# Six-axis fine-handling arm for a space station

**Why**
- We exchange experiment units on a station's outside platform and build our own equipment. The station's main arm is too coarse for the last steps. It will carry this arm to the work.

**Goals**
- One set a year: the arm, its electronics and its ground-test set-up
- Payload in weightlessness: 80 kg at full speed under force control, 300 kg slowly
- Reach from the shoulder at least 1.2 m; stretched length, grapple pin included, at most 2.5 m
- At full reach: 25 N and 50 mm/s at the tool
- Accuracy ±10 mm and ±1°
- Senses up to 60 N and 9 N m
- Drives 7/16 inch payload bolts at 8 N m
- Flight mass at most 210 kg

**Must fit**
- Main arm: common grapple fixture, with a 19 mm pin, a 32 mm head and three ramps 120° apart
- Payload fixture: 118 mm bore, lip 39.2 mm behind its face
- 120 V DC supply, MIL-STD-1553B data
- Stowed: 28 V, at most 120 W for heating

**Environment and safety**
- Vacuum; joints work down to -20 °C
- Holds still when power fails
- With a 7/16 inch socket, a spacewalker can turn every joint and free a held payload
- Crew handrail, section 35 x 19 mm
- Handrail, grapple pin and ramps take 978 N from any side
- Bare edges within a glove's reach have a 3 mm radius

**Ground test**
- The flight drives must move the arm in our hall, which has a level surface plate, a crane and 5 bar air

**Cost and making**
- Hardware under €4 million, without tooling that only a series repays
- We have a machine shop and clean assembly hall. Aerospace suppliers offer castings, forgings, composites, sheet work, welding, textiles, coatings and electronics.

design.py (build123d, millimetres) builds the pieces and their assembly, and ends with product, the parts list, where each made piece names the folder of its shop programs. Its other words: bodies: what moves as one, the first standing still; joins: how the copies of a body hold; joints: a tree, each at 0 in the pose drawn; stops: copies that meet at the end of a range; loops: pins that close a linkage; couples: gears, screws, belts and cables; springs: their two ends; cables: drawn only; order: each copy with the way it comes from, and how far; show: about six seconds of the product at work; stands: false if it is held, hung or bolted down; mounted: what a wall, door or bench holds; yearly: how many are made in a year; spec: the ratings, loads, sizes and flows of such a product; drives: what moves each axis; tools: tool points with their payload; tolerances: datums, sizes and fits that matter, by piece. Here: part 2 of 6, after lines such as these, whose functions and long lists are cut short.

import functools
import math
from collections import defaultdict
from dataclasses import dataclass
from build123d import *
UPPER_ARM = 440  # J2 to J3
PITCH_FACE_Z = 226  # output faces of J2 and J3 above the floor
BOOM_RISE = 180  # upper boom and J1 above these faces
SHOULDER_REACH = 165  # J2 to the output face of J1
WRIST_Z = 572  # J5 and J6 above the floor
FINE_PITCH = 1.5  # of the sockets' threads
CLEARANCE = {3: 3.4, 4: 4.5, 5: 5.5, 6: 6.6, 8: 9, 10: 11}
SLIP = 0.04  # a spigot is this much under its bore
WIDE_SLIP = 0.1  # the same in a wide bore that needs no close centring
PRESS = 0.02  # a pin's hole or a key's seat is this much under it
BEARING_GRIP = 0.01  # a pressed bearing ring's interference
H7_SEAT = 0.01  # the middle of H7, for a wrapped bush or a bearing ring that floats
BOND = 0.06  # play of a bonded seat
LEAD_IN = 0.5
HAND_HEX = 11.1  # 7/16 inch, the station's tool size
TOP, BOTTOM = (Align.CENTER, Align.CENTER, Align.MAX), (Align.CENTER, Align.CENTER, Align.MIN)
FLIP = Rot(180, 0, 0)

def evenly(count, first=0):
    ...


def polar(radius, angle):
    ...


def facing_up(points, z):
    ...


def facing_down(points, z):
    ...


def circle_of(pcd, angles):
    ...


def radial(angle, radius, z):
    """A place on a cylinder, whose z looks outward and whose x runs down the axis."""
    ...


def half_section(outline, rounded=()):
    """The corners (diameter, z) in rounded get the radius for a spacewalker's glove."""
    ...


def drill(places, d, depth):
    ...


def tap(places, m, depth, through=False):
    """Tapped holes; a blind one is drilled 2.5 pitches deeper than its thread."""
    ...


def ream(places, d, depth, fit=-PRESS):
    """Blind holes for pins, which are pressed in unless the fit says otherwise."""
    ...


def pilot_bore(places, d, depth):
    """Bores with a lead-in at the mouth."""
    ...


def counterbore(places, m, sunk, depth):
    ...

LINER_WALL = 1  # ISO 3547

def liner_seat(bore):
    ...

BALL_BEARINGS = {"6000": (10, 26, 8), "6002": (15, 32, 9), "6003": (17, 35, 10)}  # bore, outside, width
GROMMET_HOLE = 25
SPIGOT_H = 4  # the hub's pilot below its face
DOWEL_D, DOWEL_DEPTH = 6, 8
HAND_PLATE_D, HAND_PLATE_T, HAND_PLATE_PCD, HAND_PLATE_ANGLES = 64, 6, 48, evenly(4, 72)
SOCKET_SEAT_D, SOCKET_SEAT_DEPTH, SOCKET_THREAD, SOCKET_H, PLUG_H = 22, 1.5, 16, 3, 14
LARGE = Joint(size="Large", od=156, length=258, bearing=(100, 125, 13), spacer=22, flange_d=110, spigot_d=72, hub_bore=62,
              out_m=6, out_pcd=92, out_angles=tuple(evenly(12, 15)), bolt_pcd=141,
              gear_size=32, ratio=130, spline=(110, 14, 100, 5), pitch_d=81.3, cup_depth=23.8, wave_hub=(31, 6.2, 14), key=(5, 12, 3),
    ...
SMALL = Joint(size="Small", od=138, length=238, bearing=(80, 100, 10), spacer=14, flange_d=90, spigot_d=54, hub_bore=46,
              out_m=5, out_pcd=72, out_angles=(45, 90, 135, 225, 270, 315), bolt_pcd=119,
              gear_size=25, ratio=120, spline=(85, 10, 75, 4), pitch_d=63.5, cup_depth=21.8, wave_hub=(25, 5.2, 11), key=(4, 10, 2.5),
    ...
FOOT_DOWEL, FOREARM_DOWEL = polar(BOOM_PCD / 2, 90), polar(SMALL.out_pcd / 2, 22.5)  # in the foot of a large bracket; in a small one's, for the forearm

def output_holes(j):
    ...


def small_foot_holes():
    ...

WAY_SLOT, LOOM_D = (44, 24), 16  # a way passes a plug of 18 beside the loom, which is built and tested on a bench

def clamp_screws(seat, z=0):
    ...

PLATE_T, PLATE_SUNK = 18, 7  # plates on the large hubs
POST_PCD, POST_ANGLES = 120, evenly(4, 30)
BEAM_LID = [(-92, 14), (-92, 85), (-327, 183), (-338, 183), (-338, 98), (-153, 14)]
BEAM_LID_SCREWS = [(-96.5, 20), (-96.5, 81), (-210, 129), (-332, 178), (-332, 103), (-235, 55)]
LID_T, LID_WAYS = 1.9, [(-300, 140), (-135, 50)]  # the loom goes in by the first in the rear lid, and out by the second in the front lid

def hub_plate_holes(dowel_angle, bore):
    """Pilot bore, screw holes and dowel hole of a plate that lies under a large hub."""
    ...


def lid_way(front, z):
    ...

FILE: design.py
def make_boom_lid(front):
    """The front lid also lets the branch to J4 out, through a grommet."""
    with BuildPart() as lid:
        with BuildSketch() as outline:
            Polygon(*BEAM_LID, align=None)
            fillet(outline.vertices(), 3)
            with Locations(lid_way(front, 0)):
                SlotOverall(*WAY_SLOT, mode=Mode.SUBTRACT)
        extrude(amount=LID_T)
        drill(facing_up(BEAM_LID_SCREWS, LID_T), CLEARANCE[3], LID_T)
        drill(clamp_screws(lid_way(front, LID_T)), CLEARANCE[4], LID_T)
        if front:
            drill([Pos(*LID_WAYS[0], LID_T)], GROMMET_HOLE + 0.2, LID_T)
    return lid.part


SHOULDER_W, SHOULDER_KNEE = 116, 60  # width of the bracket; leg of its gusset


def make_shoulder_bracket():
    """An angle from the hub of J1 (at +y) to the hub of J2 (on z = 0)."""
    half, back = SHOULDER_W / 2, SHOULDER_REACH - PLATE_T
    roll_face = Pos(0, SHOULDER_REACH, BOOM_RISE) * Rot(-90, 0, 0)
    with BuildPart() as bracket:
        with BuildSketch(Plane.YZ) as side:
            Polygon((0, -PLATE_T), (SHOULDER_REACH, -PLATE_T), (SHOULDER_REACH, BOOM_RISE), (back, BOOM_RISE), (back, SHOULDER_KNEE), (back - SHOULDER_KNEE, 0), (0, 0), align=None)
            fillet([v for v in side.vertices() if math.isclose(v.X, back) and v.Y < BOOM_RISE - 1 or math.isclose(v.X, back - SHOULDER_KNEE)], 20)
        extrude(amount=half, both=True)
        Cylinder(half, PLATE_T, align=TOP)
        with Locations(roll_face):
            Cylinder(half, PLATE_T, align=TOP)
        hub_plate_holes(90, drill)
        pilot_bore([roll_face], LARGE.spigot_d, PLATE_T)
        drill([roll_face * at for at in facing_up(output_holes(LARGE), 0)], CLEARANCE[LARGE.out_m], PLATE_T)
        drill([roll_face * Pos(-LARGE.out_pcd / 2, 0)], DOWEL_D + PRESS, PLATE_T)
    return bracket.part


# ---------------------------------------------------------------- air-bearing posts
PAD_D, PAD_H, COLLAR_D, COLLAR_TOP, NECK_D, NECK_TOP = 102, 28, 93, 62, 60, 100
STEM_D, STEM_TOP, STEM_FLANGE_T, STEM_PCD, POST_BORE = 124, 128, 8, 110, 96
POST_ROOF = 16
ELBOW_POST_D, ELBOW_POST_TOP = 136, PITCH_FACE_Z - PLATE_T
WRIST_POST_D, WRIST_POST_TOP = 124, WRIST_Z - SMALL.foot_x - SMALL.length
ELBOW_POST_SUNK = ELBOW_POST_TOP - STEM_TOP - 20
STEM_M, STEM_DEPTH, STUD_TOP, POST_TRAVEL = 16, 32, 84, 4  # the collar is a handwheel on the pad's ball stud, and screws it so far into or out of the stem
BALL_D, BALL_Z, BALL_NECK = 20, 22, 12
COLLAR_Z, COLLAR_FLOOR, NECK_Z = PAD_H + 2.5, COLLAR_TOP - 2 * POST_TRAVEL, COLLAR_TOP - POST_TRAVEL
TOMMY_D, TOMMY_DEPTH, TOMMY_Z, TOMMY_ANGLES = 8.2, 26, 42, evenly(3, 90)  # holes for a bar; the first leads to the set screw on the stud's flat
POST_SCREW, STUD_FLAT, LOCK_Z, LOCK_SUNK = (6, 12), (6.5, 14), 74, 9  # thread and length of that screw and of the lock screw in the stem; the flat's radius and length
LOCK_HOLE = radial(TOMMY_ANGLES[0], NECK_D / 2, LOCK_Z)
PAD_PORT = radial(90, PAD_D / 2 - 0.5, PAD_H / 2)
STEM_OUTLINE = [(0, NECK_Z), (NECK_D, NECK_Z, LEAD_IN), (NECK_D, NECK_TOP),
                (STEM_PCD - 12, STEM_TOP - STEM_FLANGE_T), (STEM_D, STEM_TOP - STEM_FLANGE_T, 2), (STEM_D, STEM_TOP, LEAD_IN), (POST_BORE - SLIP, STEM_TOP), (POST_BORE - SLIP, STEM_TOP + 3, LEAD_IN), (0, STEM_TOP + 3)]
COLLAR_OUTLINE = [(STEM_M, COLLAR_Z), (COLLAR_D, COLLAR_Z, 1), (COLLAR_D, COLLAR_TOP, 5), (NECK_D + 1, COLLAR_TOP, LEAD_IN), (NECK_D + 1, COLLAR_FLOOR), (STEM_M, COLLAR_FLOOR)]
ELBOW_POST_OUTLINE = [(POST_BORE, STEM_TOP, LEAD_IN), (ELBOW_POST_D, STEM_TOP, 4), (ELBOW_POST_D, ELBOW_POST_TOP, 1), (POST_BORE, ELBOW_POST_TOP, LEAD_IN)]
WRIST_POST_OUTLINE = [(POST_BORE, STEM_TOP, LEAD_IN), (WRIST_POST_D, STEM_TOP, LEAD_IN), (WRIST_POST_D, WRIST_POST_TOP, 1), (30, WRIST_POST_TOP, LEAD_IN), (30, WRIST_POST_TOP - POST_ROOF), (POST_BORE, WRIST_POST_TOP - POST_ROOF)]
STEM_ANGLES = evenly(4, 75)


def make_elbow_post():
    with BuildPart() as post:
        revolve(half_section(ELBOW_POST_OUTLINE), Axis.Z)
        counterbore(facing_down(circle_of(POST_PCD, POST_ANGLES), STEM_TOP), 5, ELBOW_POST_SUNK, ELBOW_POST_TOP - STEM_TOP)
        tap(facing_down(circle_of(STEM_PCD, STEM_ANGLES), STEM_TOP), 5, 12)
    return post.part


def wrist_post_holes():
    return circle_of(HAND_PLATE_PCD, [-a for a in HAND_PLATE_ANGLES])


def make_wrist_post():
    with BuildPart() as post:
        revolve(half_section(WRIST_POST_OUTLINE), Axis.Z)
        drill(facing_up(wrist_post_holes(), WRIST_POST_TOP), CLEARANCE[4], POST_ROOF)
        tap(facing_down(circle_of(STEM_PCD, STEM_ANGLES), STEM_TOP), 5, 12)
    return post.part


@functools.cache
def make_post_stem():
    with BuildPart() as stem:
        revolve(half_section(STEM_OUTLINE), Axis.Z)
        drill(facing_up(circle_of(STEM_PCD, STEM_ANGLES), STEM_TOP), CLEARANCE[5], STEM_FLANGE_T)
        tap(facing_down([(0, 0)], NECK_Z), STEM_M, STEM_DEPTH)
        drill([LOCK_HOLE], CLEARANCE[POST_SCREW[0]], LOCK_SUNK)
        tap([LOCK_HOLE], POST_SCREW[0], NECK_D / 2, through=True)
    return stem.part


@functools.cache
def make_post_collar():
    with BuildPart() as collar:
        revolve(half_section(COLLAR_OUTLINE), Axis.Z)
        holes = [radial(angle, COLLAR_D / 2, TOMMY_Z) for angle in TOMMY_ANGLES]
        drill(holes, TOMMY_D, TOMMY_DEPTH)
        tap(holes[:1], POST_SCREW[0], COLLAR_D / 2, through=True)
    return collar.part


@functools.cache
def make_ball_stud():
    with BuildPart() as stud:
        revolve(half_section([(0, BALL_Z), (BALL_NECK, BALL_Z), (BALL_NECK, COLLAR_Z + 1), (STEM_M, COLLAR_Z + 1, 1), (STEM_M, STUD_TOP, 1.5), (0, STUD_TOP)]), Axis.Z)
        with Locations((0, 0, BALL_Z)):
            Sphere(BALL_D / 2)
        with Locations(radial(TOMMY_ANGLES[0], STUD_FLAT[0], TOMMY_Z)):
            Box(STUD_FLAT[1], STEM_M, STEM_M, align=BOTTOM, mode=Mode.SUBTRACT)
    return stud.part


@functools.cache
def make_air_pad():
    """It tilts on its captive ball, clear of the collar, so that its face lies flat on the table."""
    with BuildPart() as pad:
        revolve(half_section([(0, 0), (PAD_D, 0, 1), (PAD_D, PAD_H, 2), (0, PAD_H)]), Axis.Z)
        with Locations((0, 0, BALL_Z)):
            Sphere((BALL_D + BOND) / 2, mode=Mode.SUBTRACT)
        drill([PAD_PORT * Pos(0, 0, 1)], 13, 1)
        tap([PAD_PORT], 5, 6)
    return pad.part


@functools.cache
def make_air_fitting():
    """Push-in fitting M5, for the 4 mm tube of the test hall's 5 bar line"""
    with BuildPart() as fitting:
        revolve(half_section([(2.5, -4), (5, -4, 0.5), (5, 0), (9.8, 0), (9.8, 14.5, 0.6), (5.9, 14.5), (5.9, 15.6), (8, 15.6), (8, 16.7, 0.3), (4.2, 16.7), (4.2, 1.7), (2.5, 1.7)]), Axis.Z)
        with BuildSketch():
            RegularPolygon(5, 6, major_radius=False)
            Circle(4, mode=Mode.SUBTRACT)
        extrude(amount=4)
    return fitting.part


# ---------------------------------------------------------------- force sensor and tool
# The tool's frame: z = 0 is the output face of J6, z runs to the nose
SENSOR_D, SENSOR_RING_BORE, SENSOR_HUB_H, SENSOR_RING_Z, SENSOR_H = 164, 132, 20, 6, 24
SENSOR_BEAM_W, SENSOR_BEAM_Z, SENSOR_BEAM_ANGLES = 6, (9, 15), evenly(4)
LEAF_R, LEAF_T, LEAF_SLOT, SENSOR_FILLET = 62.3, 1.2, (41, 5), 2.5  # each beam ends on a leaf, which a slot parts from the ring
OVERLOAD_ANGLES, OVERLOAD_ARM, OVERLOAD_Z = evenly(4, 45), (59, 20), 13  # stiff arms of the hub between the beams: reach and width
OVERLOAD_PIN, OVERLOAD_DEPTH, OVERLOAD_GAP = (8, 28), 14, 0.24  # a pin in each stands free in a reamed hole of the ring
DRUM_D, DRUM_WALL, DRUM_WEB, DRUM_STEP_D, DRUM_FLOOR, DRUM_RIM = 159, 2, 3, 124, -9, -65  # the drum round J6's rolling loops
DRUM_NOTCH, DRUM_NOTCH_ANGLE, LACING_D, LOOP_R = (68, 26, 8), 45, 2.5, 73  # where they leave it: from this radius, so wide and deep
LOOP_COVER_Z, LOOP_COVER_T, LOOP_GAP, LOOP_GAP_ANGLE = 1 - DRUM_RIM, 3.04, 40, 120  # in the frame of J6
SENSOR_PCD, SENSOR_ANGLES, SENSOR_SUNK = 148, evenly(8, 22.5), 6
SENSOR_BOARD_D, SENSOR_STANDOFF, SENSOR_BOARD_HOLES = 82, 8, circle_of(68, evenly(2, 68))
GAUGE_PLUG_AT, SENSOR_PLUG_AT = (34.5, 14), (25, 135)  # radius and angle: a beam's plug, from that beam; the board's own
BOARD_T, GAUGE_R, GAUGE_SIZE = 1.6, 52, (6, 4, 0.2)
JUNCTION_R, JUNCTION_ARC, JUNCTION_STANDOFF, JUNCTION_HOLES = (60, 88), (82, 188), 12, circle_of(SENSOR_PCD, (90, 135, 180))  # the board on the barrel's flange that takes the tool's plugs
JUNCTION_PLUGS = {"Arm": (75, 105), "Driver motor": (75, 124), "Finger motor": (81, 147), "Sensor board": (67, 148), "Camera": (67, 166), "Cam switches": (81, 164)}  # radius and angle
BARREL_FLANGE_T, BARREL_BORE, BARREL_D, BARREL_SHOULDER, BARREL_GUIDE_D = 10, 69.85, 116, 150, 96
BARREL_PCD, BARREL_ANGLES, BARREL_ROOM = 83, evenly(6), (96, 44)
JUNCTION_Z = SENSOR_H + BARREL_FLANGE_T + JUNCTION_STANDOFF
BARREL_WAY_ANGLE, BARREL_WAY_Z, BARREL_WAY_D = 135, 76, 16
BARREL_WAY = radial(BARREL_WAY_ANGLE, BARREL_D / 2, BARREL_WAY_Z)
CARRIER_T, CARRIER_PCD, CARRIER_ANGLES = 12, 106, evenly(3, 90)
TOOL_DOWEL_D, CARRIER_DOWEL, HEAD_DOWEL = 4, polar(CARRIER_PCD / 2, 30), polar(BARREL_PCD / 2, 90)  # they keep the bushes of carrier and head in line
HEAD_Z, HEAD_D, HEAD_L, HEAD_WALL, HEAD_ROOM, HEAD_SPIGOT = 232, 196, 72, 12, 58, 3
HEAD_FRONT = HEAD_Z + HEAD_L
HEAD_SUNK, HEAD_BEVEL, HEAD_BAND = HEAD_L - 20, 12, (HEAD_Z + 5, HEAD_Z + 19, 178)  # the groove round the head: from, to, diameter
SCALLOP_ANGLES, SCALLOP_R, SCALLOP_AT = (118, 180, 244), 14, 100
FIXTURE_BORE, FIXTURE_PLAY = 118, 0.6  # the payload's fixture; the play lets the nose enter a degree askew, and warm
NOSE_D, NOSE_TIP_D, NOSE_END, NOSE_BORE, NOSE_PCD, NOSE_ANGLES, NOSE_SPIGOT = FIXTURE_BORE - FIXTURE_PLAY, 100, 364, 26, 80, evenly(3, 90), 20
NOSE_SUNK, NOSE_CONE, KEY_HOLE_D = NOSE_END - HEAD_FRONT - 20, 11, 5.5  # the cone begins ahead of the closed hooks; a key reaches the test bar's screw through the hole
FINGER_ANGLES, FINGER_T, FINGER_PLAY, FINGER_SLOT_R = evenly(3, 30), 12, 0.2, 32
PIVOT, PIVOT_D, PIVOT_BUSH_L, PIVOT_WELL = (78, 268), 6, 10, (18, 34)  # radius and z; the notch for its bolt's head: width, distance from the slot's middle
RELEASE_M, RELEASE_THREAD, RELEASE_L, RELEASE_COLLAR, RELEASE_HEAD_H = 8, (2.5, 26), 46, (15, 2), 10  # the bolt that a finger turns on; its thread from and to; its collar's diameter and height
PIVOT_WALL, PIVOT_DEPTH = PIVOT_WELL[1] - FINGER_T / 2 - FINGER_PLAY, 7  # the tapped wall on the notch's side; the reamed hole in the other
FINGER_SWING, CAM_TRAVEL, CAM_PIN, CAM_PIN_D = 10, 18, (76, 206), 5
# The payload's fixture has a lip 39.2 behind its face. The hook's ramp passes behind that lip with 3 to spare and draws the face onto the head
HOOK_RAMP = [(44, 337), (58, 346)]
FINGER_OUTLINE = [(69, 202), (74, 198), (83, 200), (91, 218), (91, 230), (88, 240), (88, 276), (51, 298), *HOOK_RAMP, (58, 351), (50, 358), (37, 358), (37, 296), (68, 256), (72, 222)]
CAM_Z, CAM_L, CAM_D, CAM_LUG_W, CAM_LUG_R, CAM_NUT_L = 174, 40, 110, 30, 84, 16
SCREW_ANGLE, SCREW_R, SCREW_M = 210, 74, 8
ROD_D, ROD_L, ROD_Z, ROD_R, ROD_SPREAD = 10, 120, 128, 66, 22  # two guide rods in the cam ring, either side of its screw
RODS, LINER_L = circle_of(2 * ROD_R, (SCREW_ANGLE - ROD_SPREAD, SCREW_ANGLE + ROD_SPREAD)), 12  # their bushes, in carrier and head
ROD_SLIP = 0.07  # the journals are so much under the seat: they run with 0.06 to 0.14 in bushes that take their bore from an H7 hole
SWITCH_ANGLE, SWITCH_PLATE_R, SWITCH_PLATE_W, SWITCH_PLATE_T, SWITCH_GAP = 300, 66, 24, 3.04, 0.4  # two switches watch the cam's rear edge pass
SWITCH_M, SWITCH_PITCH, SWITCH_L, SWITCH_NUT, SWITCH_ZS = 5, 0.5, 25, (8, 2.5), (CAM_Z + 1, CAM_Z + CAM_TRAVEL - 3)
CAMERA_R, CAMERA_SIZE, LENS_D, LENS_END = 80, (42, 52, 108), 28, 298
CAMERA_SCREWS = [(CAMERA_R + x, y) for x in (-13, 13) for y in (-20, 20)]
PAYLOAD_PLUG_AT, PAYLOAD_PLUG_D, PAYLOAD_PLUG_L = polar(74, 62), 24, 36
DRIVER_BEARING, DRIVER_Z, DRIVER_D, DRIVER_END = "6002", 246, 14, 335
SPRING_Z, SPRING_D, SPRING_WIRE, SPRING_COILS, SPRING_FREE = 297, 17, 1.1, 4, 30
DRIVER_BEARING_Z, DRIVER_FLOAT = SPRING_Z - BALL_BEARINGS[DRIVER_BEARING][2], 0.5  # the gearbox locates the shaft, so the outer ring floats in the nose
SOCKET_Z, SOCKET_D, SOCKET_TRAVEL, SOCKET_PIN, SOCKET_HEX, SOCKET_HEX_L = 316, 22, 8, (4, 329), HAND_HEX + 0.2, 18
TEST_BAR_END = 450
SHELL_R, SHELL_T, SHELL_SAG = 93.4, 1.52, 0.05  # the shell under the blanket: the radius that its stand-offs and the head bear at; its curve over a stand-off
SHELL_ANGLES, SHELL_ROWS, SPOT_D = (40, 130), ((SENSOR_H + BARREL_FLANGE_T / 2, 12), (115, 40)), 7.5  # the stand-offs of a half: z and length; their seats
TOOL_HEATER, TOOL_HEATER_AT = (BARREL_D, 60, 40), Rot(0, 0, 55) * Pos(0, 0, 95)  # diameter, arc, width


@dataclass(frozen=True)
class Gearmotor:
    """Catalogue sizes; the gearbox's front face lies on z = 0."""
    d: float
    gear_l: float
    can_d: float
    can_l: float
    boss_d: float
    boss_h: float
    pcd: float
    m: int
    depth: float
    shaft_d: float
    shaft_l: float
    flat: float  # the shaft's thickness there
    flat_l: float

    length = property(lambda motor: motor.gear_l + motor.can_l)


DRIVER_MOTOR = Gearmotor(d=56, gear_l=61.5, can_d=52, can_l=92, boss_d=32, boss_h=4, pcd=44, m=5, depth=10, shaft_d=12, shaft_l=32, flat=11, flat_l=25)
FINGER_MOTOR = Gearmotor(d=28, gear_l=33, can_d=27.7, can_l=38, boss_d=16, boss_h=2, pcd=22, m=3, depth=5, shaft_d=6, shaft_l=16, flat=5.5, flat_l=12)


def leaf_reliefs():
    """The room over and under the four leaves."""
    with BuildSketch(mode=Mode.PRIVATE) as reliefs, PolarLocations(LEAF_R + LEAF_T, len(SENSOR_BEAM_ANGLES)):
        RectangleRounded(2 * LEAF_SLOT[1] + 2, LEAF_SLOT[0] + 2, SENSOR_FILLET)
    return reliefs.sketch


def overload_arms(mode=Mode.ADD):
    reach, width = OVERLOAD_ARM
    for angle in OVERLOAD_ANGLES[:2]:
        Rectangle(2 * reach, width, rotation=angle, mode=mode)


def sensor_star():
    """The hub with its four arms."""
    with BuildSketch(mode=Mode.PRIVATE) as star:
        Circle(SMALL.flange_d / 2)
        overload_arms()
        fillet(star.vertices(), SENSOR_FILLET)
    return star.sketch


def sensor_windows():
    """The windows between beams and arms, and the slots behind the leaves."""
    with BuildSketch(mode=Mode.PRIVATE) as windows:
        Circle(SENSOR_RING_BORE / 2 - 1)
        Rectangle(2 * LEAF_R, 2 * LEAF_R, mode=Mode.INTERSECT)
        Circle(SMALL.flange_d / 2 + 1, mode=Mode.SUBTRACT)
        for angle in SENSOR_BEAM_ANGLES[:2]:
            Rectangle(SENSOR_D, SENSOR_BEAM_W, rotation=angle, mode=Mode.SUBTRACT)
        overload_arms(Mode.SUBTRACT)
        fillet(windows.vertices(), SENSOR_FILLET)
        with PolarLocations(LEAF_R + LEAF_T + LEAF_SLOT[1] / 2, len(SENSOR_BEAM_ANGLES)):
            SlotOverall(*LEAF_SLOT, rotation=90)
    return windows.sketch


def overload_places(radius):
    return [radial(angle, radius, OVERLOAD_Z) for angle in OVERLOAD_ANGLES]


def make_force_sensor():
    """A wheel whose four beams carry the tool. The leaves let a side force bend them: 60 N give 100 to 200 microstrain at the gauges, and 9 N m give 290.
    The leaves would yield at 114 N m; at 53 to 74 N m, by its direction, the ring lands on the overload pins. A spacewalker's 978 N on the nose then stress the leaves to 440 MPa of 503."""
    hub_r, ring_r, (low, high) = SMALL.flange_d / 2, SENSOR_RING_BORE / 2, SENSOR_BEAM_Z
    with BuildPart() as sensor:
        revolve(half_section([(SMALL.spigot_d, SENSOR_RING_Z, LEAD_IN), (2 * hub_r, SENSOR_RING_Z), (2 * hub_r, low), (2 * ring_r, low), (2 * ring_r, SENSOR_RING_Z), (SENSOR_D, SENSOR_RING_Z), (SENSOR_D, SENSOR_H),
                              (2 * ring_r, SENSOR_H), (2 * ring_r, high), (2 * hub_r, high), (2 * hub_r, SENSOR_HUB_H), (SMALL.spigot_d, SENSOR_HUB_H)]), Axis.Z)
        with BuildSketch(Plane.XY.offset(SENSOR_RING_Z)):
            add(sensor_star())
            Circle(hub_r - 1, mode=Mode.SUBTRACT)
        extrude(amount=SENSOR_HUB_H - SENSOR_RING_Z)
        for z, depth in ((high, SENSOR_H), (low, -low)):
            extrude(Pos(0, 0, z) * leaf_reliefs(), depth, mode=Mode.SUBTRACT)
        extrude(sensor_windows(), SENSOR_H, mode=Mode.SUBTRACT)
        counterbore(facing_up(small_foot_holes(), SENSOR_HUB_H), SMALL.out_m, SENSOR_SUNK, SENSOR_HUB_H)
        ream([Pos(0, SMALL.out_pcd / 2, SENSOR_RING_Z) * FLIP], DOWEL_D, DOWEL_DEPTH - 1, PRESS)
        tap(facing_up(circle_of(SENSOR_PCD, SENSOR_ANGLES), SENSOR_H), 5, 12)
        tap(facing_up(SENSOR_BOARD_HOLES, SENSOR_HUB_H), 3, 6.5)
        drill(overload_places(SENSOR_D / 2), OVERLOAD_PIN[0] + 2 * OVERLOAD_GAP, SENSOR_D / 2 - OVERLOAD_ARM[0] - 1)
        ream(overload_places(OVERLOAD_ARM[0]), OVERLOAD_PIN[0], OVERLOAD_DEPTH)
    return sensor.part


def gauge_places(angle):
    """At a beam's root, on its four faces; opposite gauges make one bridge."""
    return [Rot(0, 0, angle) * Pos(GAUGE_R, 0, sum(SENSOR_BEAM_Z) / 2) * Rot(side, 0, 0) * Pos(0, 0, SENSOR_BEAM_W / 2) for side in evenly(4)]


@functools.cache
def make_strain_gauge():
    with BuildPart() as gauge:
        Box(*GAUGE_SIZE, align=BOTTOM)
    return gauge.part


DRUM_OUTLINE = [(SMALL.spigot_d, 0, LEAD_IN), (DRUM_STEP_D - 2 * DRUM_WEB, 0), (DRUM_STEP_D - 2 * DRUM_WEB, DRUM_FLOOR, LEAD_IN), (DRUM_D - 2 * DRUM_WALL, DRUM_FLOOR), (DRUM_D - 2 * DRUM_WALL, DRUM_RIM, LEAD_IN),
                (DRUM_D, DRUM_RIM), (DRUM_D, DRUM_FLOOR + DRUM_WEB, LEAD_IN), (DRUM_STEP_D, DRUM_FLOOR + DRUM_WEB), (DRUM_STEP_D, DRUM_WEB, LEAD_IN), (SMALL.flange_d, DRUM_WEB), (SMALL.flange_d, SENSOR_RING_Z),
                (SMALL.spigot_d - SLIP, SENSOR_RING_Z), (SMALL.spigot_d - SLIP, SENSOR_RING_Z + SPIGOT_H, LEAD_IN), (SMALL.hub_bore, SENSOR_RING_Z + SPIGOT_H), (SMALL.hub_bore, SPIGOT_H + 0.5), (SMALL.spigot_d, SPIGOT_H + 0.5)]


def drum_notch():
    radius, width, _ = DRUM_NOTCH
    with BuildSketch(mode=Mode.PRIVATE) as notch, PolarLocations(radius + width / 2, 1, DRUM_NOTCH_ANGLE):
        RectangleRounded(width, width, 4)
    return notch.sketch


def make_loop_drum():
    """Turns with the hub of J6, and is floor and outer wall of the rolling loops. They are laced to it, so that their drag passes the force sensor by."""
    underside = DRUM_FLOOR + DRUM_WEB
    with BuildPart() as drum:
        revolve(half_section(DRUM_OUTLINE), Axis.Z)
        extrude(Pos(0, 0, underside) * drum_notch(), -DRUM_NOTCH[2], mode=Mode.SUBTRACT)
        drill(facing_up(circle_of(2 * LOOP_R, (DRUM_NOTCH_ANGLE - 14, DRUM_NOTCH_ANGLE + 14)), underside), LACING_D, DRUM_WEB)
        drill(facing_up(small_foot_holes(), SENSOR_RING_Z), CLEARANCE[SMALL.out_m], SENSOR_RING_Z)
        drill([Pos(0, SMALL.out_pcd / 2, SENSOR_RING_Z)], DOWEL_D + PRESS, SENSOR_RING_Z)
    return drum.part


def make_loop_cover():
    """Bonded on the gear housing of J6, it closes the drum; the loops' fixed ends are laced to it at its gap."""
    with BuildPart() as cover:
        with BuildSketch():
            Circle(DRUM_D / 2)
            Circle(SMALL.od / 2 + 0.05, mode=Mode.SUBTRACT)
            Rectangle(DRUM_D, LOOP_GAP, align=(Align.MIN, Align.CENTER), mode=Mode.SUBTRACT)
        extrude(amount=LOOP_COVER_T)
        drill(facing_up(circle_of(2 * LOOP_R + 2, (-20, 20)), LOOP_COVER_T), LACING_D + 1, LOOP_COVER_T)
    return cover.part


def make_junction_board():
    (inner, outer), (start, end) = JUNCTION_R, JUNCTION_ARC
    with BuildPart() as board:
        with BuildSketch(Plane.XZ.rotated((0, 0, start))), Locations((inner, 0)):
            Rectangle(outer - inner, BOARD_T, align=Align.MIN)
        revolve(axis=Axis.Z, revolution_arc=end - start)
        fillet(board.edges().filter_by(Axis.Z), 2)
        drill(facing_up(JUNCTION_HOLES, BOARD_T), 3.2, BOARD_T)
    return board.part


def make_sensor_board():
    with BuildPart() as board:
        Cylinder(SENSOR_BOARD_D / 2, BOARD_T, align=BOTTOM)
        drill(facing_up(SENSOR_BOARD_HOLES, BOARD_T), 3.2, BOARD_T)
    return board.part


BARREL_OUTLINE = [(BARREL_ROOM[0] + 10, SENSOR_H - 2, LEAD_IN), (SENSOR_RING_BORE - WIDE_SLIP, SENSOR_H - 2, LEAD_IN), (SENSOR_RING_BORE - WIDE_SLIP, SENSOR_H), (SENSOR_D, SENSOR_H, LEAD_IN), (SENSOR_D, SENSOR_H + BARREL_FLANGE_T, 1),
                  (BARREL_D, SENSOR_H + BARREL_FLANGE_T), (BARREL_D, BARREL_SHOULDER, LEAD_IN), (BARREL_GUIDE_D - 0.06, BARREL_SHOULDER), (BARREL_GUIDE_D - 0.06, HEAD_Z, 1), (BARREL_BORE + 2.15, HEAD_Z, LEAD_IN),
                  (BARREL_BORE + 2.15, HEAD_Z - 5), (BARREL_BORE, HEAD_Z - 5), (BARREL_BORE, 64), (BARREL_ROOM[0], 64), (BARREL_ROOM[0], SENSOR_H + 2), (BARREL_ROOM[0] + 10, SENSOR_H + 2)]


def shell_posts(length, rise=0, sides=(1, -1)):
    """The seats of the shell's stand-offs of that length, or places so far above them."""
    return [radial(side * angle, SHELL_R - length + rise, z) for z, row in SHELL_ROWS if row == length for side in sides for angle in SHELL_ANGLES]


def make_tool_barrel():
    with BuildPart() as barrel:
        revolve(half_section(BARREL_OUTLINE), Axis.Z)
        drill(facing_up(circle_of(SENSOR_PCD, SENSOR_ANGLES), SENSOR_H + BARREL_FLANGE_T), CLEARANCE[5], BARREL_FLANGE_T)
        tap(facing_up(circle_of(CARRIER_PCD, CARRIER_ANGLES), BARREL_SHOULDER), 4, 10)
        tap(facing_up(circle_of(BARREL_PCD, BARREL_ANGLES), HEAD_Z), 5, 12)
        ream([Pos(*CARRIER_DOWEL, BARREL_SHOULDER), Pos(*HEAD_DOWEL, HEAD_Z)], TOOL_DOWEL_D, DOWEL_DEPTH)
        tap(facing_up(JUNCTION_HOLES, SENSOR_H + BARREL_FLANGE_T), 3, BARREL_FLANGE_T, through=True)
        drill([BARREL_WAY], BARREL_WAY_D, BARREL_D / 4)
        for _, length in SHELL_ROWS:
            drill(shell_posts(length, length), SPOT_D, length)
            tap(shell_posts(length), 3, 7)
    return barrel.part


def motor_screws(motor):
    return circle_of(motor.pcd, evenly(4, 45))


FINGER_MOTOR_AT = Rot(0, 0, SCREW_ANGLE) * Pos(SCREW_R, 0)
SWITCH_PLATE_AT = radial(SWITCH_ANGLE, SWITCH_PLATE_R, BARREL_SHOULDER)
SWITCH_SCREWS, SWITCH_HOLES = [(-CARRIER_T / 2, y) for y in (-6, 6)], [(BARREL_SHOULDER - z, 0) for z in SWITCH_ZS]


def crosshead(rim):
    """The lobe round the lead screw and both guide rods."""
    with BuildSketch(mode=Mode.PRIVATE) as lobe:
        Polygon((0, 0), RODS[0], polar(SCREW_R, SCREW_ANGLE), RODS[1], align=None)
        offset(amount=rim)
    return lobe.sketch


def make_carrier_plate():
    """Carries the camera, the finger motor and the cam's switches, on the barrel's shoulder."""
    with BuildPart() as plate:
        with BuildSketch(Plane.XY.offset(BARREL_SHOULDER)) as outline:
            Circle(BARREL_D / 2 + 2)
            Rectangle(CAMERA_R + CAMERA_SIZE[0] / 2, CAMERA_SIZE[1], align=(Align.MIN, Align.CENTER))
            add(crosshead(FINGER_MOTOR.d / 2 + 2))
            with Locations(Rot(0, 0, SWITCH_ANGLE)):
                Rectangle(SWITCH_PLATE_R, SWITCH_PLATE_W, align=(Align.MIN, Align.CENTER))
            fillet([v for v in outline.vertices() if math.isclose(math.hypot(v.X, v.Y), BARREL_D / 2 + 2) or v.X > CAMERA_R], 6)
        extrude(amount=CARRIER_T)
        top = BARREL_SHOULDER + CARRIER_T
        pilot_bore([Pos(0, 0, BARREL_SHOULDER) * FLIP], BARREL_GUIDE_D, CARRIER_T)
        drill([Pos(CAMERA_R, 0, top)], LENS_D + 0.5, CARRIER_T)
        drill(facing_up(CAMERA_SCREWS, top), CLEARANCE[4], CARRIER_T)
        drill(facing_up(circle_of(CARRIER_PCD, CARRIER_ANGLES), top), CLEARANCE[4], CARRIER_T)
        drill([FINGER_MOTOR_AT * Pos(0, 0, top)], FINGER_MOTOR.boss_d + 0.1, CARRIER_T)
        drill([FINGER_MOTOR_AT * at for at in facing_up(motor_screws(FINGER_MOTOR), top)], CLEARANCE[3], CARRIER_T)
        drill(facing_up(RODS, top), liner_seat(ROD_D), CARRIER_T)
        drill([Pos(*CARRIER_DOWEL, top)], TOOL_DOWEL_D + PRESS, CARRIER_T)
        tap([SWITCH_PLATE_AT * at for at in facing_up(SWITCH_SCREWS, 0)], 4, 9)
    return plate.part


def make_switch_plate():
    with BuildPart() as plate:
        with BuildSketch():
            RectangleRounded(SWITCH_ZS[-1] - BARREL_SHOULDER + 8, SWITCH_PLATE_W, 3, align=(Align.MAX, Align.CENTER))
        extrude(amount=SWITCH_PLATE_T)
        drill(facing_up(SWITCH_SCREWS, SWITCH_PLATE_T), CLEARANCE[4], SWITCH_PLATE_T)
        drill(facing_up(SWITCH_HOLES, SWITCH_PLATE_T), CLEARANCE[SWITCH_M], SWITCH_PLATE_T)
    return plate.part


@functools.cache
def make_cam_switch():
    """Its sensing face lies on z = 0; two nuts set the gap."""
    with BuildPart() as switch:
        revolve(half_section([(0, 0), (SWITCH_M, 0, 0.3), (SWITCH_M, SWITCH_L, 0.3), (0, SWITCH_L)]), Axis.Z)
    return switch.part


def make_camera():
    """Fixed-focus camera; its front face lies on z = 0."""
    with BuildPart() as camera:
        Box(*CAMERA_SIZE, align=TOP)
        fillet(camera.edges().filter_by(Axis.Z), 4)
        Cylinder(LENS_D / 2, LENS_END - BARREL_SHOULDER, align=BOTTOM)
        drill([Pos(0, 0, LENS_END - BARREL_SHOULDER)], LENS_D - 5, 4)
        drill(facing_up([(x - CAMERA_R, y) for x, y in CAMERA_SCREWS], 0), 4, 10)
    return camera.part

def make_gearbox(motor):
    with BuildPart() as box:
        Cylinder(motor.d / 2, motor.gear_l, align=TOP)
        chamfer(box.edges(), 0.4)
        with BuildSketch(Plane.XY.offset(-motor.depth - 1), Plane.XY.offset(2 - motor.gear_l)):
            Circle(motor.d / 2)
            Circle(motor.d / 2 - 0.4, mode=Mode.SUBTRACT)
        extrude(amount=0.5, mode=Mode.SUBTRACT)  # joints of front cover, ring gear and motor flange
        Cylinder(motor.boss_d / 2, motor.boss_h, align=BOTTOM)
        drill(facing_up(motor_screws(motor), 0), motor.m, motor.depth)
        Cylinder(motor.shaft_d / 2 + 0.1, 2 * motor.depth, mode=Mode.SUBTRACT)
    return box.part


def make_motor_can(motor):
    end = -motor.length
    with BuildPart() as can:
        with Locations((0, 0, end)):
            Cylinder(motor.can_d / 2, motor.can_l, align=BOTTOM)
        fillet(can.edges().group_by(Axis.Z)[0], 0.03 * motor.can_d)
        with Locations((0, 0, end + 0.45 * motor.can_l)):
            Cylinder(motor.can_d / 2 + 0.08, 0.6 * motor.can_l)  # flux ring
        with Locations((0, 0, end)):
            Cylinder(0.16 * motor.can_d, 2, align=TOP)  # rear bearing
        with Locations([(side * 0.33 * motor.can_d, 0, end - 2.5) for side in (1, -1)]):
            Box(0.5, 0.09 * motor.can_d, 7)  # terminals
    return can.part


def make_gearmotor_shaft(motor):
    with BuildPart() as shaft:
        revolve(half_section([(0, -motor.depth), (motor.shaft_d, -motor.depth), (motor.shaft_d, motor.shaft_l, 0.4), (0, motor.shaft_l)]), Axis.Z)
        with Locations((motor.flat - motor.shaft_d / 2, 0, motor.shaft_l)):
            Box(motor.shaft_d, motor.shaft_d, motor.flat_l, align=(Align.MIN, Align.CENTER, Align.MAX), mode=Mode.SUBTRACT)
    return shaft.part


def finger_frame(angle):
    """A finger's plane: x is the radius, y runs along the tool, z is the pivot's axis."""
    return Rot(0, 0, angle) * Rot(90, 0, 0)


def open_cam_pin():
    """Where the cam's pin lies in a finger when that is fully spread."""
    x, y = CAM_PIN[0] - PIVOT[0], CAM_PIN[1] + CAM_TRAVEL - PIVOT[1]
    cos, sin = polar(1, FINGER_SWING)
    return PIVOT[0] + x * cos - y * sin, PIVOT[1] + x * sin + y * cos


@functools.cache
def make_finger():
    """Spreads out of the nose; its ramp hooks behind the lip of the payload's fixture and draws that home. The forward switch opens just before, and the motor's current limit sets the grip."""
    with BuildPart() as finger:
        with BuildSketch() as outline:
            Polygon(*FINGER_OUTLINE, align=None)
            fillet(outline.vertices(), 2.5)
            middle = [(a + b) / 2 for a, b in zip(CAM_PIN, open_cam_pin())]
            SlotCenterPoint(middle, CAM_PIN, CAM_PIN_D + 0.1, mode=Mode.SUBTRACT)
        extrude(amount=FINGER_T / 2, both=True)
        drill([Pos(*PIVOT, FINGER_T / 2)], liner_seat(PIVOT_D), FINGER_T)
    return finger.part


RELEASE_OUTLINE = [(0, -RELEASE_L), (PIVOT_D - SLIP, -RELEASE_L, LEAD_IN), (PIVOT_D - SLIP, -RELEASE_THREAD[1]), (RELEASE_M, -RELEASE_THREAD[1], 0.8), (RELEASE_M, -RELEASE_THREAD[0]), (6.2, -RELEASE_THREAD[0]), (6.2, 0),
                   (RELEASE_COLLAR[0], 0, 0.3), (RELEASE_COLLAR[0], RELEASE_HEAD_H, 1.5), (0, RELEASE_HEAD_H)]


@functools.cache
def make_release_bolt():
    """A finger turns on its journal. If the finger drive fails, a spacewalker backs the three out by 15 turns with a 7/16 inch socket, beside the payload:
    they stay in their threads, the fingers fold in about the cam's pins, and the payload is free."""
    with BuildPart() as bolt:
        revolve(half_section(RELEASE_OUTLINE), Axis.Z)
        with BuildSketch(Plane.XY.offset(RELEASE_HEAD_H)):
            Circle(RELEASE_COLLAR[0])
            RegularPolygon(HAND_HEX / 2, 6, major_radius=False, mode=Mode.SUBTRACT)
        extrude(amount=RELEASE_COLLAR[1] - RELEASE_HEAD_H, mode=Mode.SUBTRACT)
    return bolt.part


ROD_SEAT = (CAM_Z + 1 - ROD_Z, CAM_Z + CAM_L - 1 - ROD_Z)
ROD_OUTLINE = [(0, 0), (ROD_D - ROD_SLIP, 0, LEAD_IN), (ROD_D - ROD_SLIP, ROD_SEAT[0]), (ROD_D, ROD_SEAT[0]), (ROD_D, ROD_SEAT[1]), (ROD_D - ROD_SLIP, ROD_SEAT[1]), (ROD_D - ROD_SLIP, ROD_L, LEAD_IN), (0, ROD_L)]


@functools.cache
def make_guide_rod():
    """Its middle is pressed into the cam ring."""
    with BuildPart() as rod:
        revolve(half_section(ROD_OUTLINE), Axis.Z)
    return rod.part


CAM_OUTLINE_R, CAM_BORE = 6, BARREL_GUIDE_D + 1


def make_cam_ring():
    """A pin in each fork works a finger, and the lead screw runs in the lobe, on vacuum grease. The ring is clear of the barrel: its rods slide in PTFE-lined bushes
    82 apart, which take the moment of the screw's 74 of offset and would lock only at a friction of 0.55."""
    with BuildPart() as cam:
        with BuildSketch(Plane.XY.offset(CAM_Z)) as outline:
            Circle(CAM_D / 2)
            for angle in FINGER_ANGLES:
                with Locations(Rot(0, 0, angle)):
                    Rectangle(CAM_LUG_R, CAM_LUG_W, align=(Align.MIN, Align.CENTER))
            add(crosshead(ROD_D))
            fillet([v for v in outline.vertices() if math.isclose(math.hypot(v.X, v.Y), CAM_D / 2)], CAM_OUTLINE_R)
            with PolarLocations(CAM_LUG_R, len(FINGER_ANGLES), FINGER_ANGLES[0]):
                RectangleRounded(2 * (CAM_LUG_R - CAM_D / 2 + 1), FINGER_T + 2 * FINGER_PLAY, 5, mode=Mode.SUBTRACT)
        extrude(amount=CAM_L)
        pilot_bore([Pos(0, 0, CAM_Z) * FLIP], CAM_BORE, CAM_L)
        pilot_bore(facing_up(RODS, CAM_Z + CAM_L), ROD_D - PRESS, CAM_L)
        drill([finger_frame(a) * Pos(*CAM_PIN, CAM_LUG_W / 2) for a in FINGER_ANGLES], CAM_PIN_D - PRESS, CAM_LUG_W)
        drill([FINGER_MOTOR_AT * Pos(0, 0, CAM_Z + CAM_L)], SCREW_M + 2, CAM_L - CAM_NUT_L)
        tap([FINGER_MOTOR_AT * Pos(0, 0, CAM_Z + CAM_L)], SCREW_M, CAM_L, through=True)
    return cam.part


BUSH, BUSH_FLANGE, BUSH_WELL_D = (6, 10, 10), (14, 2), 18  # bore, outside and length; the flange's diameter and thickness
BUSH_WALL, BUSH_RECESS = 17, 4  # a bush goes into this wall of the head from each side; the rear one lies in a recess, clear of the cam
REAR_BUSH_SEAT = HEAD_Z + BUSH_RECESS
BUSH_SEAT = REAR_BUSH_SEAT + BUSH_WALL
SUPPORT_WASHER = (6, 12, 1.2)  # DIN 988: bore, outside, thickness
LEAD_HUB_D, LEAD_HUB_BORE, LEAD_HUB_Z, LEAD_END = 15, FINGER_MOTOR.shaft_d + SLIP, BARREL_SHOULDER + FINGER_MOTOR.boss_h + 1, BUSH_SEAT + BUSH_FLANGE[1] + 0.1
LEAD_THREAD, LEAD_SET_SCREW_Z = (CAM_Z + 3, REAR_BUSH_SEAT - BUSH_FLANGE[1] - SUPPORT_WASHER[2] - 0.2), BARREL_SHOULDER + 9
LEAD_SCREW_OUTLINE = [(LEAD_HUB_BORE, LEAD_HUB_Z, 0.3), (LEAD_HUB_D, LEAD_HUB_Z, 0.3), (LEAD_HUB_D, CAM_Z - 1, LEAD_IN), (6.2, CAM_Z - 1), (6.2, LEAD_THREAD[0]), (SCREW_M, LEAD_THREAD[0]), (SCREW_M, LEAD_THREAD[1], 0.3),
                      (BUSH[0] - SLIP, LEAD_THREAD[1]), (BUSH[0] - SLIP, LEAD_END, 0.2), (0, LEAD_END), (0, BARREL_SHOULDER + FINGER_MOTOR.shaft_l + 2), (LEAD_HUB_BORE, BARREL_SHOULDER + FINGER_MOTOR.shaft_l + 2)]


def make_lead_screw():
    """It floats along the motor's shaft, whose flat drives it by a locked set screw. A washer on its end takes the fingers' pull into the front bush's flange,
    and one on its shoulder takes the push that frees them into the rear bush's."""
    with BuildPart() as screw:
        revolve(half_section(LEAD_SCREW_OUTLINE), Axis.Z)
        tap([radial(0, LEAD_HUB_D / 2, LEAD_SET_SCREW_Z)], 3, LEAD_HUB_D / 2, through=True)
        tap([Pos(0, 0, LEAD_END)], 4, 8)
    return screw.part


def make_screw_bush():
    (bore, outside, length), (flange, thick) = BUSH, BUSH_FLANGE
    with BuildPart() as bush:
        revolve(half_section([(bore, thick - length, 0.3), (outside, thick - length, 0.3), (outside, 0), (flange, 0), (flange, thick, 0.3), (bore, thick, 0.3)]), Axis.Z)
    return bush.part


HEAD_OUTLINE = [(DRIVER_MOTOR.boss_d + 0.1, HEAD_Z, LEAD_IN), (DRIVER_MOTOR.d + 6, HEAD_Z), (DRIVER_MOTOR.d + 6, HEAD_Z - HEAD_SPIGOT), (72 - SLIP, HEAD_Z - HEAD_SPIGOT, LEAD_IN), (72 - SLIP, HEAD_Z), (2 * SHELL_R, HEAD_Z, 1),
                (2 * SHELL_R, HEAD_BAND[0]), (HEAD_BAND[2], HEAD_BAND[0]), (HEAD_BAND[2], HEAD_BAND[1]), (HEAD_D, HEAD_BAND[1]), (HEAD_D, HEAD_FRONT, HEAD_BEVEL), (HEAD_ROOM, HEAD_FRONT, LEAD_IN), (HEAD_ROOM, HEAD_Z + HEAD_WALL), (DRIVER_MOTOR.boss_d + 0.1, HEAD_Z + HEAD_WALL)]


def finger_slots(low, high, reach):
    with BuildSketch(Plane.XY.offset(low)) as slots:
        with PolarLocations(reach, len(FINGER_ANGLES), FINGER_ANGLES[0]):
            RectangleRounded(2 * (reach - FINGER_SLOT_R), FINGER_T + 2 * FINGER_PLAY, 5)
    extrude(slots.sketch, amount=high - low, mode=Mode.SUBTRACT)


def pivot_well(angle):
    """The floor of the notch in which a finger's bolt seats."""
    return finger_frame(angle) * Pos(*PIVOT, -PIVOT_WELL[1]) * FLIP


def make_tool_head():
    with BuildPart() as head:
        revolve(half_section(HEAD_OUTLINE, [(HEAD_D, HEAD_BAND[1]), (HEAD_D, HEAD_FRONT - HEAD_BEVEL), (HEAD_D - 2 * HEAD_BEVEL, HEAD_FRONT)]), Axis.Z)
        finger_slots(HEAD_Z - HEAD_SPIGOT, HEAD_FRONT, HEAD_D / 2)
        drill(facing_up(circle_of(2 * SCALLOP_AT, SCALLOP_ANGLES), HEAD_FRONT), 2 * SCALLOP_R, HEAD_L)
        drill([Pos(CAMERA_R, 0, HEAD_FRONT)], LENS_D + 1, HEAD_L)
        counterbore(facing_up(circle_of(BARREL_PCD, BARREL_ANGLES), HEAD_FRONT), 5, HEAD_SUNK, HEAD_L)
        drill(facing_up(motor_screws(DRIVER_MOTOR), HEAD_Z + HEAD_WALL), CLEARANCE[5], HEAD_WALL)
        tap(facing_up(circle_of(NOSE_PCD, NOSE_ANGLES), HEAD_FRONT), 6, 12)
        drill([FINGER_MOTOR_AT * Pos(0, 0, HEAD_FRONT)], BUSH_WELL_D, HEAD_FRONT - BUSH_SEAT)
        drill([FINGER_MOTOR_AT * Pos(0, 0, HEAD_Z) * FLIP], BUSH_WELL_D, BUSH_RECESS)
        drill([FINGER_MOTOR_AT * Pos(0, 0, BUSH_SEAT)], BUSH[1] - PRESS, BUSH_WALL)
        drill(facing_down(RODS, HEAD_Z), liner_seat(ROD_D), LINER_L)
        drill(facing_down(RODS, HEAD_Z), ROD_D + 2 * LINER_WALL - 0.2, ROD_Z + ROD_L + CAM_TRAVEL + 2 - HEAD_Z)
        ream(facing_down([HEAD_DOWEL], HEAD_Z), TOOL_DOWEL_D, DOWEL_DEPTH + 1, PRESS)
        drill([Pos(*PAYLOAD_PLUG_AT, HEAD_FRONT)], 9, HEAD_L)
        drill([Pos(*PAYLOAD_PLUG_AT, HEAD_FRONT)], SOCKET_THREAD - FINE_PITCH, 18)
        drill([Pos(*PAYLOAD_PLUG_AT, HEAD_FRONT)], SOCKET_THREAD, 14)
        for angle in FINGER_ANGLES:
            with BuildSketch(Plane(pivot_well(angle))):
                SlotCenterPoint((PIVOT_WELL[0], 0), (0, 0), PIVOT_WELL[0])
            extrude(amount=HEAD_D / 2, mode=Mode.SUBTRACT)
            tap([pivot_well(angle)], RELEASE_M, PIVOT_WELL[1], through=True)
            ream([pivot_well(angle) * Pos(0, 0, PIVOT_WALL - 2 * PIVOT_WELL[1])], PIVOT_D, PIVOT_DEPTH, 0)
    return head.part


NOSE_Z, NOSE_SEAT, NOSE_SEAT_END = HEAD_FRONT - NOSE_SPIGOT, BALL_BEARINGS[DRIVER_BEARING][1] + H7_SEAT, SPRING_Z + DRIVER_FLOAT
NOSE_OUTLINE = [(NOSE_SEAT, NOSE_Z, LEAD_IN), (HEAD_ROOM - SLIP, NOSE_Z, LEAD_IN), (HEAD_ROOM - SLIP, HEAD_FRONT), (NOSE_D, HEAD_FRONT, LEAD_IN), (NOSE_D, NOSE_END - NOSE_CONE), (NOSE_TIP_D, NOSE_END),
                (NOSE_BORE, NOSE_END), (NOSE_BORE, NOSE_SEAT_END), (NOSE_SEAT, NOSE_SEAT_END)]
BAR_SCREW_ANGLE, BAR_SCREW_Z = 90, NOSE_END - SOCKET_HEX_L + 3.5


def make_tool_nose():
    """The cone that guides the tool into the payload's fixture."""
    with BuildPart() as nose:
        revolve(half_section(NOSE_OUTLINE, [(NOSE_D, NOSE_END - NOSE_CONE), (NOSE_TIP_D, NOSE_END), (NOSE_BORE, NOSE_END)]), Axis.Z)
        finger_slots(HEAD_FRONT, NOSE_END, NOSE_D / 2)
        counterbore(facing_up(circle_of(NOSE_PCD, NOSE_ANGLES), NOSE_END), 6, NOSE_SUNK, NOSE_END - HEAD_FRONT)
        drill([radial(BAR_SCREW_ANGLE, NOSE_D / 2, BAR_SCREW_Z)], KEY_HOLE_D, NOSE_D / 2)
    return nose.part


def make_payload_plug():
    with BuildPart() as plug:
        revolve(half_section([(0, -10), (SOCKET_THREAD, -10, 1), (SOCKET_THREAD, 0), (PAYLOAD_PLUG_D, 0), (PAYLOAD_PLUG_D, PAYLOAD_PLUG_L, 2), (16, PAYLOAD_PLUG_L), (16, PAYLOAD_PLUG_L - 8), (0, PAYLOAD_PLUG_L - 8)]), Axis.Z)
    return plug.part


DRIVER_HUB_D, DRIVER_SHOULDER_D, DRIVER_JOURNAL = 24, 19, BALL_BEARINGS[DRIVER_BEARING][0] + BEARING_GRIP
DRIVER_SET_SCREW_ZS = (DRIVER_Z + 6, DRIVER_Z + 14)
DRIVER_OUTLINE = [(DRIVER_MOTOR.shaft_d, DRIVER_Z, 0.3), (DRIVER_HUB_D, DRIVER_Z, LEAD_IN), (DRIVER_HUB_D, NOSE_Z, 1), (DRIVER_SHOULDER_D, NOSE_Z), (DRIVER_SHOULDER_D, DRIVER_BEARING_Z),
                  (DRIVER_JOURNAL, DRIVER_BEARING_Z), (DRIVER_JOURNAL, SPRING_Z, 0.3),
                  (DRIVER_D - 0.05, SPRING_Z), (DRIVER_D - 0.05, DRIVER_END, LEAD_IN), (0, DRIVER_END), (0, HEAD_Z + DRIVER_MOTOR.shaft_l + 2), (DRIVER_MOTOR.shaft_d, HEAD_Z + DRIVER_MOTOR.shaft_l + 2)]


def make_driver_shaft():
    with BuildPart() as shaft:
        revolve(half_section(DRIVER_OUTLINE), Axis.Z)
        tap([radial(0, DRIVER_HUB_D / 2, z) for z in DRIVER_SET_SCREW_ZS], 6, DRIVER_HUB_D / 2, through=True)
        drill([radial(0, DRIVER_D / 2, SOCKET_PIN[1])], SOCKET_PIN[0] - PRESS, DRIVER_D)
    return shaft.part


SOCKET_OUTLINE = [(DRIVER_D, SOCKET_Z, LEAD_IN), (SOCKET_D, SOCKET_Z, LEAD_IN), (SOCKET_D, NOSE_END, 1), (SOCKET_HEX, NOSE_END), (SOCKET_HEX, NOSE_END - SOCKET_HEX_L), (DRIVER_D, NOSE_END - SOCKET_HEX_L)]


def make_driver_socket():
    """7/16 inch socket; it gives way against its spring until it drops over the bolt."""
    with BuildPart() as socket:
        revolve(half_section(SOCKET_OUTLINE), Axis.Z)
        with BuildSketch(Plane.XY.offset(NOSE_END)):
            RegularPolygon(SOCKET_HEX / 2, 6, major_radius=False)
        extrude(amount=-SOCKET_HEX_L, mode=Mode.SUBTRACT)
        with BuildSketch(Plane(radial(0, 0, SOCKET_PIN[1] + SOCKET_TRAVEL / 2))):
            SlotCenterToCenter(SOCKET_TRAVEL, SOCKET_PIN[0] + 0.1)
        extrude(amount=SOCKET_D, both=True, mode=Mode.SUBTRACT)
        tap([radial(BAR_SCREW_ANGLE, SOCKET_D / 2, BAR_SCREW_Z)], 4, SOCKET_D / 2, through=True)
    return socket.part


def make_socket_spring():
    with BuildPart() as spring:
        Cylinder(SPRING_D / 2, SOCKET_Z - SPRING_Z, align=BOTTOM)
        Hole(SPRING_D / 2 - SPRING_WIRE)
    return spring.part


def make_test_bar():
    """A hexagon bar in the socket, which the test's gauge bears on."""
    with BuildPart() as bar:
        with BuildSketch(Plane.XY.offset(NOSE_END - SOCKET_HEX_L)):
            RegularPolygon(HAND_HEX / 2, 6, major_radius=False)
        extrude(amount=TEST_BAR_END - NOSE_END + SOCKET_HEX_L)
    return bar.part


# ---------------------------------------------------------------- electronics box; its pieces are drawn where they stand in the product
ROLL_Z, ROLL_FACE_Y = PITCH_FACE_Z + BOOM_RISE, UPPER_ARM + SHOULDER_REACH
BOX_X, BOX_Y, BOX_Z = (LARGE.foot_x, 646), (693, 1020), (278, 597)
FRAME_T, SIDE_T, COVER_T, FRONT_T = 36, 30, 12.7, 6.35
WALL_Y, WALL_Z = (BOX_Y[0] + FRONT_T, BOX_Y[1] - COVER_T), (BOX_Z[0] + COVER_T, BOX_Z[1] - COVER_T)
WALL_XS = (BOX_X[0] + FRAME_T / 2, BOX_X[1] - SIDE_T / 2)
INNER_X = (BOX_X[0] + FRAME_T, BOX_X[1] - SIDE_T)
BOX_MID_X, BOX_MID_Z = sum(INNER_X) / 2, sum(BOX_Z) / 2
COVER_SCREWS = [(x, y) for x in WALL_XS for y in (730, 855, 980)]
END_SCREWS = [(x, z) for x in WALL_XS for z in (BOX_MID_Z - 115, BOX_MID_Z + 60, BOX_MID_Z + 125)]
ROLL_FOOT = Plane(origin=(BOX_X[0], ROLL_FACE_Y + LARGE.foot_z, ROLL_Z), x_dir=(0, -1, 0), z_dir=(-1, 0, 0)).location
ROLL_FOOT_DOWEL = ROLL_FOOT * Pos(FOOT_DOWEL[0], -FOOT_DOWEL[1])
SIDE_BULKHEAD, FLOOR_BULKHEAD = (Plane(origin=at, x_dir=(0, -1, 0), z_dir=way).location for at, way in (((BOX_X[0], 745, 540), (-1, 0, 0)), ((305, 738, BOX_Z[0]), (0, 0, -1))))
PAYLOAD_BULKHEAD = Pos(255, 738, BOX_Z[0]) * FLIP
BULKHEAD_THREAD, FLOOR_THREAD = 24, 32  # 55 pins for J2 and J3, 100 for wrist and tool
BULKHEAD_H, BACKSHELL_H, BACKSHELL_EXIT = 14, 56, (30, 32)  # the exit: reach and height
EARTH_AT, LUG = (190, 990), (4.3, 8, 0.8, 14)  # the lug: bore, outside, thickness, reach
BOX_HEATER, BOX_HEATER_AT = (200, 100), (465, 900)  # on the floor, under the cards
FRAME_POCKETS = [(925, 437, 120, 160), (835, 515, 50, 60)]  # y, z, width, height
SIDE_POCKETS = [(y, BOX_MID_Z, 120, 180) for y in (785, 921)]
POCKET_DEPTH = 18

# cards
CARD_H, CARD_L, CARD_TAB, CARD_TAB_L, CARD_PITCH = 233, 160, 52, 12, 29  # 6U
CONTACTS, CONTACT_PITCH = 20, 2.54  # on each face of a card's tab
CARD_ROW = ["Power card"] * 2 + ["Brake card"] + ["Drive card"] * 6 + ["Tool drive card"] + ["Processor card"] * 5 + ["Interface card"]
CARD_XS = [BOX_MID_X + (k - (len(CARD_ROW) - 1) / 2) * CARD_PITCH for k in range(len(CARD_ROW))]
WEDGE, WEDGE_L, DECK_T, DECK_L, DECK_SLOT_DEPTH, CARD_PLAY, DECK_SCREW_GRIP = 6, 140, 16, 160, 7, 0.3, 15
HEAT_PLATE_T, HEAT_STANDOFF, HEAT_HOLES = 3.04, 12, [(x, y) for x in (16, 144) for y in (-66, 66)]  # a plate over each power card leads its converters' heat to the decks
HEAT_PLATE_Z = BOARD_T + HEAT_STANDOFF
CONVERTER_H, GAP_PAD_AT, GAP_PAD = 10.2, (80.4, -1), (120, 48)
HEAT_SLOT_XS = [x - (BOARD_T + WEDGE) / 2 + HEAT_PLATE_Z + (HEAT_PLATE_T + WEDGE) / 2 for name, x in zip(CARD_ROW, CARD_XS) if name == "Power card"]
BACKPLANE_SIZE, BACKPLANE_STANDOFF, EDGE_SOCKET = (470, 130), 12, (9, 62, 15)
BACKPLANE_Y = WALL_Y[1] - BACKPLANE_STANDOFF  # its rear face
INLET_AT = (-209, -40)  # the 120 V plug on the backplane
BACKPLANE_HOLES = [(x, y) for x in (-203, -87, 87, 203) for y in (-55, 55)]
CARD_END_Y = BACKPLANE_Y - BOARD_T - EDGE_SOCKET[2] - 3  # the cards' rear edge, behind which the tab stands
DECK_SCREWS = [(CARD_END_Y - y, BOX_MID_Z + side * (CARD_H / 2 + DECK_T / 2 - DECK_SLOT_DEPTH + CARD_PLAY)) for y in (25, DECK_L - 25) for side in (1, -1)]

# handrail
RAIL_X, RAIL_Y, RAIL_TOP, RAIL_POSTS = (5, 435), 800, 798, (80, 380)
RAIL_W, RAIL_T, RAIL_FOOT = 35, 19, (90, 24)  # 35 x 19: the station's handrail section
RAIL_SHOE, SHOE_FLOOR, SHOE_SUNK, SHOE_SCREWS = (90, 90, 30), 10, 7, [(x, y) for x in (-32, 32) for y in (-32, 32)]  # each foot stands in a shoe, which takes a spacewalker's 978 N from the side
RAIL_BASE_X, RAIL_BASE_Y, RAIL_BASE_T = (-40, 440), (715, 885), 15.88
RAIL_BASE_SCREWS = [(x, y) for x in (165, 290, 415) for y in (740, 860)]
RAIL_SCREWS = [(-30, 0), (30, 0)]
RAIL_SHOES = [Pos(x, RAIL_Y, BOX_Z[1] + RAIL_BASE_T) for x in RAIL_POSTS]

# grapple fixture, after the station's common one
GRAPPLE_AT, GRAPPLE_SIZE, GRAPPLE_CORNER, GRAPPLE_T = (210, 524), (660, 590), 150, 15.88
GRAPPLE = Plane(origin=(GRAPPLE_AT[0], BOX_Y[1] + GRAPPLE_T, GRAPPLE_AT[1]), x_dir=(0, 0, 1), z_dir=(0, 1, 0)).location  # x is up, y runs to the right
GRAPPLE_SCREWS = [(-205, -50), (-205, 120), (-205, 270), (40, 170), (40, 290), (-90, 290)]
GRAPPLE_DISC_D, GRAPPLE_DISC_T, GRAPPLE_RIM, GRAPPLE_PCD, GRAPPLE_DISC_ANGLES = 280, 20, (250, 8), 215, evenly(6, 30)
GRAPPLE_DISC_SUNK, GRAPPLE_CAM_SUNK = 9, 7
GRAPPLE_PIN_D, GRAPPLE_PIN_END, GRAPPLE_CONE, GRAPPLE_HEAD = 19, 238, (44, 70), (32, 8)
GRAPPLE_CAM_ANGLES, GRAPPLE_CAM_R, GRAPPLE_CAM_H, GRAPPLE_CAM_T, GRAPPLE_CAM_SCREWS = evenly(3), (26, 120), 70, 22, (45, 95)
TARGET_AT, TARGET_SIZE, TARGET_T, TARGET_ROD = (200, 0), (70, 300), 6.35, (9.5, 100)
TARGET_SCREWS = [(0, -130), (0, 130)]
GRAPPLE_SOCKET = (-178, 35)
INLET_SIZE, INLET_FLANGE, INLET_SCREWS = (50, 84, 40), (112, 6), [(x, y) for x in (-16, 16) for y in (-49, 49)]  # the flange's length and thickness
INLET_FUNNEL, INLET_GUIDES = (32, 66, 8), [(0, -24), (0, 24)]

# stowage fitting and test stand
FITTING_X, FITTING_Y, FITTING_H = (394, 606), (BOX_Y[0], BOX_Y[0] + 70), 98
FITTING_SCREWS = [(x, y) for x in (410, 590) for y in (715, 748)]
SURVIVAL_AT, SURVIVAL_SUNK, SURVIVAL_WAY_D = (412, 731.5), 10, 9  # the heaters' socket, sunk in the fitting's underside, and the way of its lead
SURVIVAL_SEAT = Pos(*SURVIVAL_AT, BOX_Z[0] - FITTING_H + SURVIVAL_SUNK) * FLIP
STAND_X, STAND_Y, STAND_T, STAND_PLATE_T, STAND_FOOT_RIM = (300, 675), (785, 1010), 6.35, 12.7, 25
STAND_SCREWS, STAND_WASHER = [(x, y) for x in (345, 590) for y in (825, 975)], (10.5, 20, 2)


def span(x, y, z):
    """A block between three pairs of limits."""
    with Locations((x[0], y[0], z[0])):
        Box(x[1] - x[0], y[1] - y[0], z[1] - z[0], align=Align.MIN)
